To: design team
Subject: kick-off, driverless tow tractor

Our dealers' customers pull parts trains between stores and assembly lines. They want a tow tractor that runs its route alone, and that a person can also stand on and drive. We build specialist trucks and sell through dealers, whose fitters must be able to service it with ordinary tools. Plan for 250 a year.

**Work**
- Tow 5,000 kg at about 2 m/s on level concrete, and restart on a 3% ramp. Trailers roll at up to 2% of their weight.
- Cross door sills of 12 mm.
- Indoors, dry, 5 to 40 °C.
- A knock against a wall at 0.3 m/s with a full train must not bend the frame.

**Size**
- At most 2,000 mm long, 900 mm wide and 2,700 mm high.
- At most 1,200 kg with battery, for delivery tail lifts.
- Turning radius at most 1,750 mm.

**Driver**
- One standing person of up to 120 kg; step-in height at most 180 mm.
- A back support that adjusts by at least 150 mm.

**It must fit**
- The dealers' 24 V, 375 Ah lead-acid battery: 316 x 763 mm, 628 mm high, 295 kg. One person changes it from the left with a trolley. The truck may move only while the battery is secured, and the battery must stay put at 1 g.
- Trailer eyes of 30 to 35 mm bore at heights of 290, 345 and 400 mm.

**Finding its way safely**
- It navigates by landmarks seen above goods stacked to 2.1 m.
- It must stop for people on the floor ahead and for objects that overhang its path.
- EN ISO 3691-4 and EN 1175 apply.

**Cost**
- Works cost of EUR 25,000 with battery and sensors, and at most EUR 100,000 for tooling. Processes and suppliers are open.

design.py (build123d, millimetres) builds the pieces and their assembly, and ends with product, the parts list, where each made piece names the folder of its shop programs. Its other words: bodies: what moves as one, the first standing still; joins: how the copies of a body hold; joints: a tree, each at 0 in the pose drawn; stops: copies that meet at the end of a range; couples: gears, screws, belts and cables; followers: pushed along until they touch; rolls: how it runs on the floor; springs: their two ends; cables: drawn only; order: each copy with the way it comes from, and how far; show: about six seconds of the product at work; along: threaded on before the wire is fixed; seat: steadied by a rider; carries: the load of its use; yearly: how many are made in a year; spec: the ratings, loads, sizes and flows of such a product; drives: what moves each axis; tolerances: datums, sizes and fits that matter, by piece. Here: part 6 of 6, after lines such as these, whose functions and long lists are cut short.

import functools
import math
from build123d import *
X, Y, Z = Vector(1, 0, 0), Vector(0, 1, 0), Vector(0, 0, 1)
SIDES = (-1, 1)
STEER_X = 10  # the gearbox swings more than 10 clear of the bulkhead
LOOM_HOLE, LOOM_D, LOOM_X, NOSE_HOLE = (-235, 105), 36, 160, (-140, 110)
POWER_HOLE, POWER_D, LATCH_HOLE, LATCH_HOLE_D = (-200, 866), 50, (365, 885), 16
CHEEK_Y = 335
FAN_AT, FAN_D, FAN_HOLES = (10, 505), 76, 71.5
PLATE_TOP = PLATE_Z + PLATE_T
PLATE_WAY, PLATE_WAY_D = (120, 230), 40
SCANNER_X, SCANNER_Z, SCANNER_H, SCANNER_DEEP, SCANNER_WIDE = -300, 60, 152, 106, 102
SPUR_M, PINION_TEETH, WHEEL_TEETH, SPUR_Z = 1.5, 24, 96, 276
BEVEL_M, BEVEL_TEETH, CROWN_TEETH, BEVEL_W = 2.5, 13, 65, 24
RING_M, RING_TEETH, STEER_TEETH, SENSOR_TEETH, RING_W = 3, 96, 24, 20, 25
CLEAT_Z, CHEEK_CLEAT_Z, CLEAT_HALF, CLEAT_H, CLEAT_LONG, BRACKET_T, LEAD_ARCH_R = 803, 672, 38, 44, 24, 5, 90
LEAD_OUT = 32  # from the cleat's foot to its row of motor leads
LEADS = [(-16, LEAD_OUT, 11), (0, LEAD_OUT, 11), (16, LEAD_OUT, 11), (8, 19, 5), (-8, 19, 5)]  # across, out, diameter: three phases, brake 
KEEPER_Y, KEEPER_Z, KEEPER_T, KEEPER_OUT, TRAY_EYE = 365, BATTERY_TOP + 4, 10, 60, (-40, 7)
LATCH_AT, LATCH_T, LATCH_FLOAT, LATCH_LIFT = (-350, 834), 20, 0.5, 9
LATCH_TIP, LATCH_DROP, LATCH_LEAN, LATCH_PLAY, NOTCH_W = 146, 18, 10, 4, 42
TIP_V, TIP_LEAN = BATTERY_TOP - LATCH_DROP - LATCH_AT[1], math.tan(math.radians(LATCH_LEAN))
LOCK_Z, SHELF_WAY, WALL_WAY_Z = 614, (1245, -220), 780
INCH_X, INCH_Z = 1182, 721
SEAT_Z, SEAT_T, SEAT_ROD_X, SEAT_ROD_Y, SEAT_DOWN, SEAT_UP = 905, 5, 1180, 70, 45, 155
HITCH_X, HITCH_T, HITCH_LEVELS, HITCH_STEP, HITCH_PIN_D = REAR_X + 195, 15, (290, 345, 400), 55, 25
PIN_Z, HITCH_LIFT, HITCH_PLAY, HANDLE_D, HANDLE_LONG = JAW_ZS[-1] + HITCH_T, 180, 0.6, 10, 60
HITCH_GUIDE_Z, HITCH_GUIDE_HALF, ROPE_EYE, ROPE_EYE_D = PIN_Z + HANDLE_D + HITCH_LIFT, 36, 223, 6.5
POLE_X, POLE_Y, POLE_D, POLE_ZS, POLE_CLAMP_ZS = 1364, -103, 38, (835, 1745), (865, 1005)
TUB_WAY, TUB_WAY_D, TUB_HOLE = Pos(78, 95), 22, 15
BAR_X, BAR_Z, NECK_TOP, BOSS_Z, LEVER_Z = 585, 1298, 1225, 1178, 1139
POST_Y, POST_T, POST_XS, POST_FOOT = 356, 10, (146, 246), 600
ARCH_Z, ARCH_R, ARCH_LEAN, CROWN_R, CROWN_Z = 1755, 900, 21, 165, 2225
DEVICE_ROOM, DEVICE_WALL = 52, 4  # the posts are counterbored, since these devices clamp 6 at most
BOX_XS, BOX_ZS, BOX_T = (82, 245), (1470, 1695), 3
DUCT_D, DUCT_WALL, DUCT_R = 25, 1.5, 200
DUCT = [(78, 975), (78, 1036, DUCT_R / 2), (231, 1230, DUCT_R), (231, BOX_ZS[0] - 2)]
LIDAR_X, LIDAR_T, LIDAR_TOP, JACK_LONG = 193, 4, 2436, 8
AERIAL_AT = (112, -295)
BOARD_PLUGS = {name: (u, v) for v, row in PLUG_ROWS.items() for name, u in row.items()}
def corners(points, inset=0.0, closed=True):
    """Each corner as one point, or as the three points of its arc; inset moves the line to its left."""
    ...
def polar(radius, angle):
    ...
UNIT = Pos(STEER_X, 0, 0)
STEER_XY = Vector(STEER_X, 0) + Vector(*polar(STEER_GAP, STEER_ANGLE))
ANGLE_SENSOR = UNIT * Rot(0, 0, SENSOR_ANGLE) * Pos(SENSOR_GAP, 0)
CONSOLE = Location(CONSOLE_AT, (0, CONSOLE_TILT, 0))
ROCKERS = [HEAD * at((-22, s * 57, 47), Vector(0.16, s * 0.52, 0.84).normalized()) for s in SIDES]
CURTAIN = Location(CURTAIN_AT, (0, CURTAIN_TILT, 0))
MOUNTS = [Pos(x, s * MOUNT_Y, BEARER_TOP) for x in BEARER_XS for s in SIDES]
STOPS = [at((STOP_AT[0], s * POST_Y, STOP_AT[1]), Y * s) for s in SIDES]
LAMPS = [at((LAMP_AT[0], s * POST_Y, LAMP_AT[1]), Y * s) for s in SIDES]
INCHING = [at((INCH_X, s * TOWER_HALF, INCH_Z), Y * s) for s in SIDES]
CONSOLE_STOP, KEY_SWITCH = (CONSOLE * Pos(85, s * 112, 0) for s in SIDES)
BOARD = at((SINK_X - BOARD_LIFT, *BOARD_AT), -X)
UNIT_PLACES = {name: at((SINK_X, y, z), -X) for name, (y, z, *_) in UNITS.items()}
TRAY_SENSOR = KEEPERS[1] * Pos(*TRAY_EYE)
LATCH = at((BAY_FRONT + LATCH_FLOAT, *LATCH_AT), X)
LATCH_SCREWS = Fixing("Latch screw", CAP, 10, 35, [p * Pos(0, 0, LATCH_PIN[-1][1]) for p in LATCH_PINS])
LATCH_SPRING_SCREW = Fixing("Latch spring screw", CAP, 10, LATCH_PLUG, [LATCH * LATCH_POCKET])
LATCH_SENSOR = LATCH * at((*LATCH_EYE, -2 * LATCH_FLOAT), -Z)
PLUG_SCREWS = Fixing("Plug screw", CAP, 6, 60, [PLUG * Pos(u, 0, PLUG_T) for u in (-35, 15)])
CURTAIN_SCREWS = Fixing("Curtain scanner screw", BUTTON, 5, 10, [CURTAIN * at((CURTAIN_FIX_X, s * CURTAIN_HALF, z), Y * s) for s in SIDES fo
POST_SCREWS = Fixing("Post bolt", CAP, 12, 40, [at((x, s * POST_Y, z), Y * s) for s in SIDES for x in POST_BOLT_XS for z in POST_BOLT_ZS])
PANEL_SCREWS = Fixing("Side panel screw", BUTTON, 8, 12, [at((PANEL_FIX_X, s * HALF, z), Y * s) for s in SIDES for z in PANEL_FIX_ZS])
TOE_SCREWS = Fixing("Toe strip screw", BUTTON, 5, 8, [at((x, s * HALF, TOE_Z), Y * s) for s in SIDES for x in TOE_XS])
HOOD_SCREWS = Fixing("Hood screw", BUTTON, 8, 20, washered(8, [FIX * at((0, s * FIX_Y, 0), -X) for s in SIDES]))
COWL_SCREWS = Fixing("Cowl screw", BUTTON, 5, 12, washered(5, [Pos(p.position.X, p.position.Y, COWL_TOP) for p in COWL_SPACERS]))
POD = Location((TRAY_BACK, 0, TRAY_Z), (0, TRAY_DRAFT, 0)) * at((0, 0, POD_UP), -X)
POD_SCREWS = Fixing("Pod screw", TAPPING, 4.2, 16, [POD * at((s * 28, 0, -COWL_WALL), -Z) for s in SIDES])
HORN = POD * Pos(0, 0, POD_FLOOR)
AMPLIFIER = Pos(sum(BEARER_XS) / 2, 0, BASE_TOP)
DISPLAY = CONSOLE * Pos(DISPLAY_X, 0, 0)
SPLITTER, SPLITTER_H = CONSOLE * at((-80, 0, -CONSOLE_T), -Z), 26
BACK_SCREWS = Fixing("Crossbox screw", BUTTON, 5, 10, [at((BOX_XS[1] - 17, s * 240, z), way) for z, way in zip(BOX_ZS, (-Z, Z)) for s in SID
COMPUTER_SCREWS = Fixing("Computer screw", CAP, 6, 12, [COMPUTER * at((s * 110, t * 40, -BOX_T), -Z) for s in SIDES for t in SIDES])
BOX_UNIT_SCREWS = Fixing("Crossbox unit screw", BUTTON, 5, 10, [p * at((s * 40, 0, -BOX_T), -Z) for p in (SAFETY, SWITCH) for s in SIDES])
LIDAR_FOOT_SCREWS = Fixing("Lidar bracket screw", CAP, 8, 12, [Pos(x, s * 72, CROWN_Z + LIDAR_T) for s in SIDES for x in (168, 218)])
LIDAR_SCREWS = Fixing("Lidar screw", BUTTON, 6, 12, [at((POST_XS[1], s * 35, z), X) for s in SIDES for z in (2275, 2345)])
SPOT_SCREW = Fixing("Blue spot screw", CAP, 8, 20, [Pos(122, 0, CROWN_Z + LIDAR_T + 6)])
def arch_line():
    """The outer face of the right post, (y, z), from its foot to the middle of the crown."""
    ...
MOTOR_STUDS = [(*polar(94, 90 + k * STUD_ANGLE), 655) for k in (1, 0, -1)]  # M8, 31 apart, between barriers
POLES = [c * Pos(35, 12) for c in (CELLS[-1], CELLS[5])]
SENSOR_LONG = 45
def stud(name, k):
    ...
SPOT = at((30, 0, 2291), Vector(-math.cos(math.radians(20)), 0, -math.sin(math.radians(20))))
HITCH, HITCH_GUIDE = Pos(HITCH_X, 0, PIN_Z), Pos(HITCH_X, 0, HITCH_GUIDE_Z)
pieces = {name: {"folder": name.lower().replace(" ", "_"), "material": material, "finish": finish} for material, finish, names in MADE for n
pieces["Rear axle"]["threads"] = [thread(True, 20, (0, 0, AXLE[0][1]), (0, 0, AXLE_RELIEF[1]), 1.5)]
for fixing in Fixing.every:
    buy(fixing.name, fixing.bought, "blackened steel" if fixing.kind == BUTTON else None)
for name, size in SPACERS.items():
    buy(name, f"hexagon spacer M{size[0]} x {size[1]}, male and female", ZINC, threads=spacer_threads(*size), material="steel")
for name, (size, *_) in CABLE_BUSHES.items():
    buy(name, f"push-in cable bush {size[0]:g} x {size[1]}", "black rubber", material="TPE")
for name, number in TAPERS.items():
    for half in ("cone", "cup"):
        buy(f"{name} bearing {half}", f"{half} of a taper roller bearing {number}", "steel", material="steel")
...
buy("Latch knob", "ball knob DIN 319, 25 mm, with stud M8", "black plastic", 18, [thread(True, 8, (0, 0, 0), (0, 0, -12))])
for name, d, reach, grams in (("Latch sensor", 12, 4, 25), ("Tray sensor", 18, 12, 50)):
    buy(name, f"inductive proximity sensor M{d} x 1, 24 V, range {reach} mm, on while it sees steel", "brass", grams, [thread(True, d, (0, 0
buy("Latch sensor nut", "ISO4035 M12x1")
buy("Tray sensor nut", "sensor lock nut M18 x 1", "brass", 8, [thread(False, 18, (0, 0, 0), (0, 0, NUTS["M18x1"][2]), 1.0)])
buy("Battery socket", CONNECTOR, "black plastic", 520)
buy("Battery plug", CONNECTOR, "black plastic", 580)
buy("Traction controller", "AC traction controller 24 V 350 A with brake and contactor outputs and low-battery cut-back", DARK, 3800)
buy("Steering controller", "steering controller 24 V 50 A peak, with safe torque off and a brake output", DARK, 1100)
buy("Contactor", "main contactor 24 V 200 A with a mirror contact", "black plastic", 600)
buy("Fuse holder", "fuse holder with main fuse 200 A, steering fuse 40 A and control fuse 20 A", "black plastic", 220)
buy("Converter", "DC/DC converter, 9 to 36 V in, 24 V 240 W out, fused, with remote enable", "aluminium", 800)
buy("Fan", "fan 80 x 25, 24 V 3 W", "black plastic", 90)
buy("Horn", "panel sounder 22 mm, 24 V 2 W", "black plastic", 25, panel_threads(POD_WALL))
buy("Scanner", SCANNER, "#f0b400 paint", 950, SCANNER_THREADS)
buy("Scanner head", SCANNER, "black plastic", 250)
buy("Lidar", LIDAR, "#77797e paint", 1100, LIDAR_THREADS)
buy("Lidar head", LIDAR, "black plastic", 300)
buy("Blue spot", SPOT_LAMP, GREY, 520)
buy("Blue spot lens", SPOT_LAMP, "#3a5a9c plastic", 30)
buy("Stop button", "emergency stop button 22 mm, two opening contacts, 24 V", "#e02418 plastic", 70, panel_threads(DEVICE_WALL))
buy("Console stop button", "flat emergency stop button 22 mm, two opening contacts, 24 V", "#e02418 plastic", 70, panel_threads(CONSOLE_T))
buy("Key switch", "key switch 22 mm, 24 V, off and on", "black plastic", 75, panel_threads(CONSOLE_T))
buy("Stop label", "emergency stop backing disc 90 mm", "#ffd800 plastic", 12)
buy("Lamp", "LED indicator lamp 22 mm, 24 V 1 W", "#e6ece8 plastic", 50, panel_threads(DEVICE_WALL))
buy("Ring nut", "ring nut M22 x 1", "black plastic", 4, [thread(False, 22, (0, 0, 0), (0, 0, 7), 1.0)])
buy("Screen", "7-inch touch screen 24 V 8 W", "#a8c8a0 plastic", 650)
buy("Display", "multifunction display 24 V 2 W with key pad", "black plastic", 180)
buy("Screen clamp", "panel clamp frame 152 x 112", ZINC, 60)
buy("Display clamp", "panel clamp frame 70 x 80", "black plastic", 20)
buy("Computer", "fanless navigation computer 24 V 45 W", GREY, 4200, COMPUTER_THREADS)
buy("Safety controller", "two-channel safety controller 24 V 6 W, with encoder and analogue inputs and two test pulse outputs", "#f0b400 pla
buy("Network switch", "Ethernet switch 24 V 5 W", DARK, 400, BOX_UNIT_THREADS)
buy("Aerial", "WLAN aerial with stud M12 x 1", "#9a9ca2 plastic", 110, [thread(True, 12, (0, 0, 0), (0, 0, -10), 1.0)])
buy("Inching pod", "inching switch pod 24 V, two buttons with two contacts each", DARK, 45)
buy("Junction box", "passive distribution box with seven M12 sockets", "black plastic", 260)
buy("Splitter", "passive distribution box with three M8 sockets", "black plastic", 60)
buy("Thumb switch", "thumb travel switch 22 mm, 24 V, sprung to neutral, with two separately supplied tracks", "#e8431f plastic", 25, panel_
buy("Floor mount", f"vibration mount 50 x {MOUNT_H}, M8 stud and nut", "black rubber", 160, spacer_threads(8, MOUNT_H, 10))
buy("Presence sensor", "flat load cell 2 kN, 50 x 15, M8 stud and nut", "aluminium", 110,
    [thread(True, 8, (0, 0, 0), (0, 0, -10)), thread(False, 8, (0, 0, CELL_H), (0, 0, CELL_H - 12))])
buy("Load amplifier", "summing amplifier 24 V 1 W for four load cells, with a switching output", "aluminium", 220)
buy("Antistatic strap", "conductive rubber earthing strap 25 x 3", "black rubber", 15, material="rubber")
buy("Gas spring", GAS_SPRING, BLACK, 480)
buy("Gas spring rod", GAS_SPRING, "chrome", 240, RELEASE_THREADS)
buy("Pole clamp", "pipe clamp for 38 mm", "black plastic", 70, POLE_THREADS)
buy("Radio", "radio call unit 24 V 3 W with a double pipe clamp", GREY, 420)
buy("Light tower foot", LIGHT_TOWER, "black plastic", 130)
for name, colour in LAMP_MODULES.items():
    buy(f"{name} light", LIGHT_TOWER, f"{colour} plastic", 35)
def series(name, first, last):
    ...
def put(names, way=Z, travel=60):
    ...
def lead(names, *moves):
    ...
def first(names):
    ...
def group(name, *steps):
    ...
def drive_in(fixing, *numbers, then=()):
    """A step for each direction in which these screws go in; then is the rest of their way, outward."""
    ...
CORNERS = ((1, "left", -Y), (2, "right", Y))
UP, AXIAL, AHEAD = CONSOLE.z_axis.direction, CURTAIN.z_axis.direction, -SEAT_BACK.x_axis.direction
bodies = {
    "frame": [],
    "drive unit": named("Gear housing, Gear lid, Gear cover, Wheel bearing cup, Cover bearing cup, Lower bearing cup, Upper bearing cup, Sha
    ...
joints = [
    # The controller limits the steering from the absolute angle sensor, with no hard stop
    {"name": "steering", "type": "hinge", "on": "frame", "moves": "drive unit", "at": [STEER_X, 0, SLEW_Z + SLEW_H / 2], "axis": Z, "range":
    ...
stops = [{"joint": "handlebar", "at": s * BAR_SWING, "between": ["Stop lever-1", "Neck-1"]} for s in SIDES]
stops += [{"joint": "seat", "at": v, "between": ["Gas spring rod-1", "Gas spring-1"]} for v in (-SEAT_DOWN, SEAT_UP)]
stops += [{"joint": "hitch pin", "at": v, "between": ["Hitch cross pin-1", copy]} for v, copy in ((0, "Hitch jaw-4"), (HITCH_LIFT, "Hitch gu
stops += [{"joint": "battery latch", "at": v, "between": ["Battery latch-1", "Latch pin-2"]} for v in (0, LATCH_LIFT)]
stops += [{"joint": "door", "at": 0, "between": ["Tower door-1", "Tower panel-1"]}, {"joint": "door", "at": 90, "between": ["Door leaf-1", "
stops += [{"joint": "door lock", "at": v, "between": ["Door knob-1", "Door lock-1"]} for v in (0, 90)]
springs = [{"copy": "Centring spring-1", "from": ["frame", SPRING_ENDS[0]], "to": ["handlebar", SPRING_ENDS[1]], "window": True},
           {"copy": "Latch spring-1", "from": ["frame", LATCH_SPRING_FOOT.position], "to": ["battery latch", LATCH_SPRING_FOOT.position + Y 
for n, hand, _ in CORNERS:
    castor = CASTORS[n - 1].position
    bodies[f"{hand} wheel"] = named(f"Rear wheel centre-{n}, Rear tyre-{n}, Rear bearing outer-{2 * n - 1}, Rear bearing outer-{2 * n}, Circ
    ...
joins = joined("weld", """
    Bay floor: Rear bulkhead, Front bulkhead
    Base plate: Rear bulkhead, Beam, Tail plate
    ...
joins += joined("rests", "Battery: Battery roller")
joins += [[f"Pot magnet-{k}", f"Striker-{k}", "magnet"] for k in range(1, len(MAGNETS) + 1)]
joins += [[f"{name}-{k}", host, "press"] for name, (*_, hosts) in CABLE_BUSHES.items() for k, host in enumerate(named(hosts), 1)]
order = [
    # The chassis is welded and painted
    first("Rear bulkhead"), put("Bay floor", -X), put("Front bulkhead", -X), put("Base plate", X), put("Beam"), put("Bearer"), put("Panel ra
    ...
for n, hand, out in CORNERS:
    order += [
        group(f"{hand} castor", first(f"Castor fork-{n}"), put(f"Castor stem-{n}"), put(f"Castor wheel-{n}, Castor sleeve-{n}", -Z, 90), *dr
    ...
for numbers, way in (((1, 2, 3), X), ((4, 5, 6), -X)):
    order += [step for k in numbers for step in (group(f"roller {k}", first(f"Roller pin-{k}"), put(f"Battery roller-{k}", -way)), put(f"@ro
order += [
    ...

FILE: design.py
    group("gantry", first("Post left"), put("Crossbox", Y), put("Post right", Y), put("Cable duct-1", Y), put("Cable duct-2", -Y), put("Curtain cheek", -Z),
          put("Curtain web", -AXIAL, 150), put("Visor", AXIAL), put("Duct bush-1, Duct bush-3", -Z, 10), put("Duct bush-2, Duct bush-4", Z, 10),
          put(series("Cable clip", 1, 3), Y, 20), put(series("Cable clip", 4, 6), -Y, 20), put("Crossbox grommet", Z, 15),
          put("Scanner-2, Scanner head-2", -AXIAL, 220), *drive_in(CURTAIN_SCREWS), put("Lidar bracket"), put("Lidar, Lidar head", -Y, 130), *drive_in(LIDAR_SCREWS),
          *drive_in(LIDAR_FOOT_SCREWS), put("Lidar jack screw", Z, 10),
          put("Blue spot, Blue spot lens", -X), *drive_in(SPOT_SCREW), put("Blue spot nut", -Z, 12), put("Stop label-1", -Y), put("Stop label-2", Y),
          put("Stop button-1, Lamp-1", -Y), put("Stop button-2, Lamp-2", Y),
          put("Ring nut-1, Ring nut-3", Y), put("Ring nut-2, Ring nut-4", -Y), put("Screen", -X), put("Screen clamp", X, 200), put("Aerial", Z, 20), put("Aerial nut", -Z, 12),
          group("crossbox back", first("Crossbox back"), put("Clinch nut-1, Clinch nut-2", Z, 10), put("Clinch nut-3, Clinch nut-4", -Z, 10),
                put("Computer", X), *drive_in(COMPUTER_SCREWS), put("Safety controller, Network switch", -X), *drive_in(BOX_UNIT_SCREWS)),
          put("@crossbox back", X, 100), *drive_in(BACK_SCREWS)),
    lead("@gantry", Z * 20, -X * 400), put("Post shim", Z, 180), *drive_in(POST_SCREWS), put(series("Post nut", 1, 4), Y, 20), put(series("Post nut", 5, 8), -Y, 20),
    # Battery, latch and covers. At each later change the tray lifts the pawl by its ramp as it rolls in, and no hand holds it
    put("Battery", -Y, 800), group("latch", first("Battery latch"), put("Latch pin", X, 30), put("Latch knob", X, 20)), lead("@latch", Z * 10, X * 10, Y * 70, Z * 150),
    *drive_in(LATCH_SCREWS, then=(X * 20, Y * 70, Z * 150)), put("Latch spring", Y, 50), *drive_in(LATCH_SPRING_SCREW, then=(X * 30, Z * 150)),
    lead("Battery socket, Battery plug", X * 12, Z * 150), *drive_in(PLUG_SCREWS, then=(Z * 150,)),
    group("lid", first("Battery lid"), put(series("Striker", 1, 4), -Z), put("Lid tube", -Z)), lead("@lid", Z * 34, -Y * 800),
    group("cowl", first("Cowl"), group("horn", first("Horn pod"), put("Horn", POD.z_axis.direction), put("Ring nut-6", -POD.z_axis.direction)), put("@horn", POD.z_axis.direction),
          *drive_in(POD_SCREWS)),
    put("@cowl", -X, 300), put(series("Small washer", 1, 2), Z, 10), *drive_in(COWL_SCREWS),
    group("hood", first("Hood"), put(series("Striker", 5, 6), X, 150)), put("@hood", -X, 200), put(series("Large washer", 1, 2), -X), *drive_in(HOOD_SCREWS),
]
for n, hand, out in CORNERS:
    order += [put(f"Large washer-{n + 2}, Large washer-{n + 4}", out), put(f"Panel spacer long-{n}, Panel spacer short-{n}", out),
              group(f"{hand} panel", first(f"Side panel {hand}"), put(f"Toe strip-{n}", -out), *drive_in(TOE_SCREWS, 2 * n - 1, 2 * n)), put(f"@{hand} panel", out)]
order += drive_in(PANEL_SCREWS)


def cable(d, finish, *way):
    """A cable through these corners. A name changes the body that carries it; a fourth number is a bend's radius, and a name after that takes over within the bend."""
    body, spots = "frame", []
    for p in way:
        if isinstance(p, str):
            body = p
        else:
            x, y, z, radius, after = (*p, *(3.5 * d, body)[len(tuple(p)) - 3:])
            spots.append((body, Vector(x, y, z), radius, after))
            body = after
    runs = [(b[1] - a[1]).normalized() for a, b in zip(spots, spots[1:])]
    through = [[*spots[0][:2], runs[0]]]
    for (body, p, radius, after), a, b in zip(spots[1:], runs, runs[1:]):
        reach = radius * math.tan(math.radians(a.get_angle(b)) / 2)
        through += [[body, p - a * reach, a], [after, p + b * reach, b]]
    return {"d": d, "finish": finish, "through": through + [[*spots[-1][:2], runs[-1]]]}


def on(place, *point):
    return (place * Pos(*point)).position


def pole_of(name, k, out=45):
    """A stud of a power unit, and the corner in front of it."""
    tip = on(UNIT_PLACES[name], *stud(name, k))
    return tip, tip - X * out


def socket(name, out=30):
    tip = on(BOARD, *BOARD_PLUGS[name], 11)
    return tip, tip - X * out


def downward(start, k):
    """Through the drive plate, on the k-th of six places in its hole."""
    corner, hole = Vector(start[-1]), Vector(PLATE_WAY[0], -PLATE_WAY[1]) + Vector(*polar(12, 60 * k))
    return *start, (corner.X, corner.Y, 560 - 12 * k), hole + Z * 455, hole + Z * 345


def rearward(start, k):
    """On through the castor shelf and under the battery, on the k-th of five places in their holes."""
    a, b = polar(10, 72 * k)
    return *downward(start, k + 2), (LOOM_X + a, LOOM_HOLE[0] + b, 270), (LOOM_X + a, LOOM_HOLE[0] + b, LOOM_HOLE[1] - a), (600, LOOM_HOLE[0] + b, LOOM_HOLE[1] - a)


def swivel(k, foot):
    """Up through the cleat on the right cheek, in a free arch, and down the steering axis through the cleat on the brake: the arch takes the swivel as twist."""
    across, out, _ = LEADS[k]
    radius, x = LEAD_ARCH_R + LEAD_OUT - out, STEER_X + across
    top = CLEAT_Z + CLEAT_LONG + radius
    return (x, CHEEK_Y - out, foot), (x, CHEEK_Y - out, top, radius), (x, out - LEAD_OUT, top, radius, "drive unit")


def up_the_post(s):
    y = s * (POST_Y - POST_T - DUCT_D / 2)
    return (DUCT[0][0], s * 312, 850), (DUCT[0][0], s * 312, 915), (DUCT[0][0], y, 972), *((x, y, z, r) for x, z, r in DUCT[1:3]), (DUCT[3][0], y, 1582), (212, s * 267, 1582)


def over_the_arch(s, x, start):
    """From a unit in the crossbox, through a corner notch and along the inner face of a post."""
    _, knee, crown, _ = corners(arch_line(), POST_T + 6, False)
    y, lean = s * knee[0].X, math.tan(math.radians(ARCH_LEAN))
    z = ARCH_Z + (ARCH_R - POST_T - 6) * math.tan(math.radians(ARCH_LEAN / 2))
    return ((start, s * 240, 1630), (start, s * 240, 1658), (start, y - s * 8, 1658), (start, y - s * 8, 1715), (x, y, 1750), (x, y, z, ARCH_R - POST_T - 6),
            (x, y - s * (crown[2].Y - z) * lean, crown[2].Y, CROWN_R - POST_T - 6), (x, s * 100, crown[2].Y))


# Supply rails
#   Battery, 24 V, 350 A peak: plug of 320 A, fuse holder. From there by the main fuse of 200 A and the contactor to the traction controller (35 mm2), by a fuse of 40 A
#   to the steering controller (6 mm2), and by the control fuse of 20 A to the converter. Both poles are insulated from the frame, as EN 1175 asks; static leaves by a strap.
#   The traction controller guards the battery: it cuts its current back so that the poles stay above 18 V, and allows only creep speed under 20% of charge.
#   Control, 24 V, 10 A: converter, which the key switch enables. It holds its output down to 9 V at its input, so the 20 V of a hard pull leave the controls alive.
#   With the key off, contactor, brake and all electronics are dead. The interface board buffers this rail and shares it out, through a fuse of 1 to 4 A for each branch.
#   Logic, 5 V and 3.3 V, 50 mA: on the interface board, for fan, horn and light tower alone.
# Drivers and inputs
#   Traction motor (three leads of 35 mm2) and brake: traction controller. Encoder: through the board, one pair A, B to the traction and one to the safety controller.
#   Steering motor (three leads of 6 mm2), its encoder and brake, and the angle sensor: steering controller. Both controllers, angle sensor, display and computer share the CAN bus.
#   Handlebar sensor and both thumb switches: two channels each, on separate fuses, by the splitter and a loom of their own. Inching buttons: two contacts each, on the
#   safety controller's two test pulses, by the junction box and the rear loom. Channel 1 is wired to the steering or the traction controller, and both channels to the safety
#   controller, which stops the truck if they differ, or if wheel angle or speed do not follow them. A released thumb switch brakes to a stand. The display only shows.
#   Three stop buttons, both scanners, the load amplifier, and the sensors of latch and tray, which must both be on: safety controller.
#   It picks the bumper scanner's field by speed and steering angle, on six wires.
#   Two of its outputs each hold a force-guided relay on the board. Their contacts, in series, feed the contactor's coil and the brake, and are read back with the contactor's
#   mirror contact. A third output switches the traction controller's torque off; a fourth keeps the steering alive until the encoder shows standstill, and then cuts it too.
#   The steering's brake closes then, or at once if its power fails.
#   Lamps and blue spot: safety controller. Lidar, screen and aerial: computer.
#   Fan, horn and each colour of the light tower: switches on the interface board. Radio: junction box and rear loom.
PLUS, MINUS, PHASE, LOOM = "red rubber", "black rubber", "orange rubber", "dark grey rubber"
TRACTION, STEER, GEARHEAD = "Traction controller", "Steering controller", STEER_XY + Z * PLATE_TOP
cables = [
    *[cable(11, finish, pole.position, (pole.position.X, pole.position.Y, z), (235, y, z), (235, 25, z)) for finish, pole, y, z in zip((PLUS, MINUS), POLES, (90, 150), (878, 854))],
    cable(11, PLUS, (235, -155, 875), (235, -200, 875), (105, -200, 875), *pole_of("Fuse holder", 3, 49)[::-1]),
    cable(11, PLUS, *pole_of("Fuse holder", 0, 76), *pole_of("Contactor", 0)[::-1]),
    cable(11, PLUS, *pole_of("Contactor", 1, 62), (60, -246, 850), (60, 244, 850), *pole_of(TRACTION, 3, 60)[::-1]),
    cable(11, MINUS, (235, -155, 857), (235, -200, 857), (140, -200, 857), (140, 279, 857), (75, 279, 800), *pole_of(TRACTION, 4)[::-1]),
    *[cable(11, PHASE, *pole_of(TRACTION, k), pole_of(TRACTION, k)[1] - Z * 94, *swivel(k, 600), on(UNIT, LEADS[k][0], 0, 752), on(UNIT, x, y, 752), on(UNIT, x, y, z))
      for k, (x, y, z) in enumerate(MOTOR_STUDS)],
    cable(5, LOOM, (160, 288, 560), (160, 316, 560), *swivel(3, 560), *(on(UNIT, x, -13, z) for x, z in ((8, 765), (85, 765), (85, 685), (62.7, 685)))),
    cable(5, LOOM, *socket("encoder", 21), (150, 12, 440), (150, 316, 440), *swivel(4, 440), *(on(UNIT, x, -13, z) for x, z in ((-8, 765), (-50, 765), (-50, 720), (-26, 720)))),
    cable(6, PLUS, *pole_of("Fuse holder", 1, 58), *pole_of(STEER, 1, 44)[::-1]),
    cable(6, MINUS, *pole_of(TRACTION, 4, 24), (96, 262, 868), (76, 200, 868), (76, -230, 868), (45, -280, 820), (45, -280, 640), *pole_of(STEER, 0, 70)[::-1]),
    *[cable(6, PHASE, *pole_of(STEER, k, 60), GEARHEAD + Vector(*polar(75, -50), 155 + 9 * k), GEARHEAD + Vector(*polar(37, -50), 155 + 9 * k)) for k in (2, 3, 4)],
    cable(6, LOOM, (165, -200, 602), (165, -200, 640), (60, -175, 755), GEARHEAD + Z * 339, GEARHEAD + Z * 302),
    cable(5, LOOM, on(ANGLE_SENSOR, 0, 0, PLATE_TOP + 17), on(ANGLE_SENSOR, 0, 0, 470), (165, -160, 470), (165, -187, 470)),

    cable(4, PLUS, *pole_of("Fuse holder", 2, 24), (130, -233, 842), (130, 161, 842), *pole_of("Converter", 0, 20)[::-1]),
    cable(4, MINUS, *pole_of(TRACTION, 4, 20), *pole_of("Converter", 2, 47)[::-1]),
    cable(7, LOOM, *pole_of("Converter", 1, 42), *socket("supply", 66)[::-1]),
    cable(7, LOOM, *socket("traction", 78), (93, 70, 785), (165, 90, 730), (165, 90, 650), (165, 132, 650)),
    cable(6, LOOM, *socket("steering"), (141, -132, 580), (165, -150, 560), (165, -187, 560)),
    cable(5, LOOM, *socket("contactor", 20), (151, -185, 680), (151, -237, 680)),
    cable(4, LOOM, *socket("battery latch", 46), (125, -84, 885), (170, -84, 885), (170, *LATCH_HOLE), (420, *LATCH_HOLE), on(TRAY_SENSOR, 0, 0, LATCH_HOLE[1] - KEEPER_Z),
          on(TRAY_SENSOR, 0, 0, SENSOR_LONG)),
    cable(4, LOOM, *(p - Y * 6 for p in socket("battery latch", 25)), socket("battery latch", 25)[1] + (0, -6, 29), *(on(LATCH_SENSOR, 0, 0, SENSOR_LONG + out) for out in (18.5, 0))),
    cable(4, LOOM, *socket("horn", 50), (30, -100, 880), on(POD, 0, 0, -50), on(HORN, 0, 0, -18)),
    cable(4, LOOM, *socket("fan", 36), (135, -112, 600), (105, -190, 545), (95, -322, FAN_AT[1]), (FAN_AT[0] + 40, -322, FAN_AT[1])),
    cable(8, LOOM, *downward(socket("bumper", 36), 1), (-100, -225, 300), (-135, -165, 240), (-135, *NOSE_HOLE), (-210, *NOSE_HOLE), (-210, 0, 105), (SCANNER_X + SCANNER_DEEP / 2, 0, 105)),
    # Tower and platform
    cable(9, LOOM, *rearward(socket("rear", 36), 0), (680, -170, 112), (1150, -170, 112), (SHELF_WAY[0], -220, 160), (SHELF_WAY[0], -220, 500)),
    *[cable(4, LOOM, on(p, -25 * s, 0, 7), on(p, -95 * s, 0, 7), on(AMPLIFIER, 25 * s, 120 * t, 20), on(AMPLIFIER, 25 * s, 30 * t, 20))
      for p, (s, t) in zip(MOUNTS, ((s, t) for s in SIDES for t in SIDES))],
    cable(5, LOOM, on(AMPLIFIER, 40, -20, 25), on(AMPLIFIER, 65, -20, 25), (920, -150, 112), (1160, -150, 112), (1260, -200, 160), (1260, -200, 500)),
    *[cable(5, LOOM, (SHELF_WAY[0] - 5, -220 + 5 * s, 580), (SHELF_WAY[0] - 5, -220 + 5 * s, INCH_Z + 20), (1225, s * 280, INCH_Z + 20), on(p, 0, 0, -45), p.position)
      for s, p in zip(SIDES, INCHING)],
    cable(6, LOOM, (SHELF_WAY[0] + 4, -224, 580), (SHELF_WAY[0] + 4, -224, WALL_WAY_Z - 4), (SHELF_WAY[0] + 4, POLE_Y, WALL_WAY_Z - 4), (POLE_X, POLE_Y, WALL_WAY_Z - 4),
          (POLE_X, POLE_Y, POLE_ZS[1])),
    cable(5, LOOM, (SHELF_WAY[0] + 4, -216, 580), (SHELF_WAY[0] + 4, -216, WALL_WAY_Z + 4), (SHELF_WAY[0] + 4, POLE_Y, WALL_WAY_Z + 4), (1331, POLE_Y, WALL_WAY_Z + 4), (1331, POLE_Y, 1030),
          (1341, POLE_Y, 1090), (1341, POLE_Y, 1500), (1330, POLE_Y, 1550), (1330, POLE_Y, 1580)),
    cable(4, "black rubber", "hitch pin", *(on(HITCH, 0, y, ROPE_EYE + z) for y, z in ((-3, 80), (-28, 30), (-28, 0), (28, 0), (28, 30), (0, 80))), (HITCH_X, 0, 1070),
          (HITCH_X, 30, 1150), (HITCH_X, -30, 1150), (HITCH_X, -2, 1076)),
    # Console
    cable(7, LOOM, *rearward(socket("console", 36), 1), (590, 95, 300), (585, 95, 820), (580, 58, 870), (580, 58, 905), on(CONSOLE * TUB_WAY, -4, 4, -140), on(CONSOLE * TUB_WAY, -4, 4, -64),
          on(DISPLAY, 60, 92, -64), on(DISPLAY, 15, 20, -64), on(DISPLAY, 15, 20, -24)),
    cable(5, LOOM, *rearward(socket("console stop", 36), 2), (600, 105, 300), (590, 105, 820), (589, 60, 870), (589, 60, 905), on(CONSOLE * TUB_WAY, 4, -4, -140),
          on(CONSOLE * TUB_WAY, 4, -4, -72), on(CONSOLE_STOP, 0, 0, -72), on(CONSOLE_STOP, 0, 0, -45)),
    cable(4, LOOM, *rearward((*pole_of("Converter", 3, 24), (123, 269, 830), (123, -150, 830)), 3), (608, 112, 300), (596, 112, 820), (594, 68, 870), (594, 68, 905),
          on(CONSOLE * TUB_WAY, 4, 4, -140), on(CONSOLE * TUB_WAY, 4, 4, -85), on(KEY_SWITCH, 0, 0, -62), on(KEY_SWITCH, 0, 0, -45)),
    cable(7, LOOM, *rearward(socket("handlebar", 36), 4), (590, 85, 300), (585, 86, 820), (580, 49, 870), (580, 49, 905), on(CONSOLE * TUB_WAY, -4, -4, -140),
          on(CONSOLE * TUB_WAY, -4, -4, -54), on(SPLITTER, 0, -88, 17), on(SPLITTER, 0, -32, 17)),
    cable(4, LOOM, on(SPLITTER, 0, 0, SPLITTER_H), on(SPLITTER, 0, 0, 55), (BAR_X, 0, 1080), (BAR_X, 0, LEVER_Z - 28)),
    *[cable(4, LOOM, on(SPLITTER, 0, -s * 20, SPLITTER_H), on(SPLITTER, 0, -s * 20, 48), (500, s * 34, 1110), (516, s * 34, 1188), (BAR_X - 45, s * 2.2, 1202), (BAR_X - 45, s * 2.2, 1245),
            "handlebar", (490, s * 20, 1275), on(p, -14, 0, -48), on(p, 0, 0, -32), on(p, 0, 0, -15)) for s, p in zip(SIDES, ROCKERS)],
    # Gantry
    cable(12, LOOM, *socket("left gantry", 82), *up_the_post(-1)),
    cable(11, LOOM, *socket("right gantry", 50), (95, -20, 825), (95, 200, 825), *up_the_post(1)),
    *[cable(5, LOOM, on(p, 0, 0, -DEVICE_WALL - 40), on(p, 0, 0, -POST_T - 66), (130, y, z), (170, y, z))
      for p, y, z in ((STOPS[0], -245, 1545), (LAMPS[0], -245, 1619))],
    *[cable(5, LOOM, on(p, 0, 0, -DEVICE_WALL - 40), on(p, 0, 0, -POST_T - 66), (135, 200, p.position.Z), (135, -185, z), (170, -185, z)) for p, z in ((STOPS[1], 1545), (LAMPS[1], 1619))],
    cable(6, LOOM, (215, -163, 1560), (215, 163, 1560)),
    *[cable(7, LOOM, (205, s * 163, 1612), (205, s * 8, 1612), (BOX_XS[1], s * 8, 1612)) for s in SIDES],
    cable(6, LOOM, (BOX_XS[0] + 36, 130, 1578), (160, 130, 1578), (160, 8, 1628), (BOX_XS[1], 8, 1628)),
    cable(4, LOOM, (*AERIAL_AT, BOX_ZS[1] - 10), (*AERIAL_AT, 1660), (160, -8, 1650), (200, -8, 1630), (BOX_XS[1], -8, 1630)),
    cable(6, LOOM, *over_the_arch(1, 232, 232), (280, 55, 2210), (280, 0, 2275), (POST_XS[1] - LIDAR_T, 0, 2275)),
    cable(6, LOOM, *over_the_arch(-1, 234, 234), (280, -60, 2186), on(CURTAIN, 170, 0, 50), on(CURTAIN, SCANNER_DEEP / 2, 0, 50)),
    cable(4, LOOM, *over_the_arch(-1, 222, 222), (160, -80, 2208), (120, -80, 2208), (120, -60, 2324), on(SPOT, 0, 0, -96), on(SPOT, 0, 0, -68)),
]

product = {
    "name": "Driverless tow tractor",
    "yearly": 250,
    "pieces": pieces,
    "bodies": bodies,
    "joins": joins,
    "joints": joints,
    "stops": stops,
    "springs": springs,
    "followers": [{"joint": "detent", "between": ["Plunger ball-1", "Hitch pin-1"], "toward": -1}],
    "couples": [
        {"follows": "pinion shaft", "drive": "drive wheel", "ratio": -CROWN_TEETH / BEVEL_TEETH, "between": ["Bevel pinion-1", "Crown wheel-1"]},
        {"follows": "traction rotor", "drive": "pinion shaft", "ratio": -WHEEL_TEETH / PINION_TEETH, "between": ["Motor pinion-1", "Spur wheel-1"]},
        {"follows": "steering pinion", "drive": "steering", "ratio": -RING_TEETH / STEER_TEETH, "between": ["Steering pinion-1", "Ring gear-1"]},
        {"follows": "sensor pinion", "drive": "steering", "ratio": -RING_TEETH / SENSOR_TEETH, "between": ["Angle sensor pinion-1", "Ring gear-1"]},
    ],
    # Traction: 12 and 27 N m through 20:1 at 96%. Steering: 1.27 N m through 50:1 and 4:1 at 80%.
    "drives": [
        {"joint": "drive wheel", "by": ["Traction motor-1", "Traction rotor-1"], "rated": 230, "peak": 510, "speed": 900, "brake": True},
        {"joint": "steering", "by": ["Steering gearmotor-1", "Steering output-1"], "rated": 200, "peak": 400, "speed": 90, "brake": True},
    ],
    "rolls": {"along": -X, "driven_by": "drive wheel",
              "wheels": [["drive wheel", "Drive tyre-1"], ["left wheel", "Rear tyre-1"], ["right wheel", "Rear tyre-2"], ["left castor wheel", "Castor wheel-1"],
                         ["right castor wheel", "Castor wheel-2"]]},
    "carries": [{"on": ["Mat-1"], "newtons": 1200}, {"on": ["Seat cushion-1"], "newtons": 800}, {"on": ["Hitch pin-1"], "newtons": 4000, "way": X}],
    # Before the gearbox is built, each pair is screwed together, its dowel holes are finished with one reamer through both, and it is washed and marked as a set
    "tolerances": {"together": [["Gear housing", "Gear lid"], ["Gear lid", "Ring gear"]]},
    "cables": cables,
    "order": order,
    "show": [
        {"move": {"hitch pin": HITCH_LIFT, "seat": SEAT_UP}, "seconds": 0.8},
        {"move": {"hitch pin": 0, "seat": 0}, "seconds": 0.7},
        {"light": True, "seconds": 0.3},
        {"move": {"drive wheel": -360}, "seconds": 1.6},
        {"move": {"steering": 80, "handlebar": 53, "left castor.turn": 40, "right castor.turn": 55}, "seconds": 1.0},
        {"move": {"steering": -80, "handlebar": -53, "left castor.turn": -55, "right castor.turn": -40}, "seconds": 1.8},
        {"move": {"steering": 0, "handlebar": 0, "left castor.turn": 0, "right castor.turn": 0}, "seconds": 1.0},
        {"move": {"drive wheel": -720}, "seconds": 1.3},
    ],
    # The mass, with battery, is an estimate
    "spec": {"size": [1790, 790, LIDAR_TOP], "grams": 1090000, "volts": 24, "watts": 3600,
             "loads": [{"on": "Cross bar-1", "newtons": 400, "way": X}, {"joint": "handlebar", "newton_metres": 64}, {"on": "Seat frame-1", "newtons": 500, "way": X},
                       {"on": "Battery latch-1", "newtons": 2900, "way": -Y, "at": on(LATCH, LATCH_TIP + 9 * TIP_LEAN, TIP_V + 9, LATCH_T / 2)}]},
}
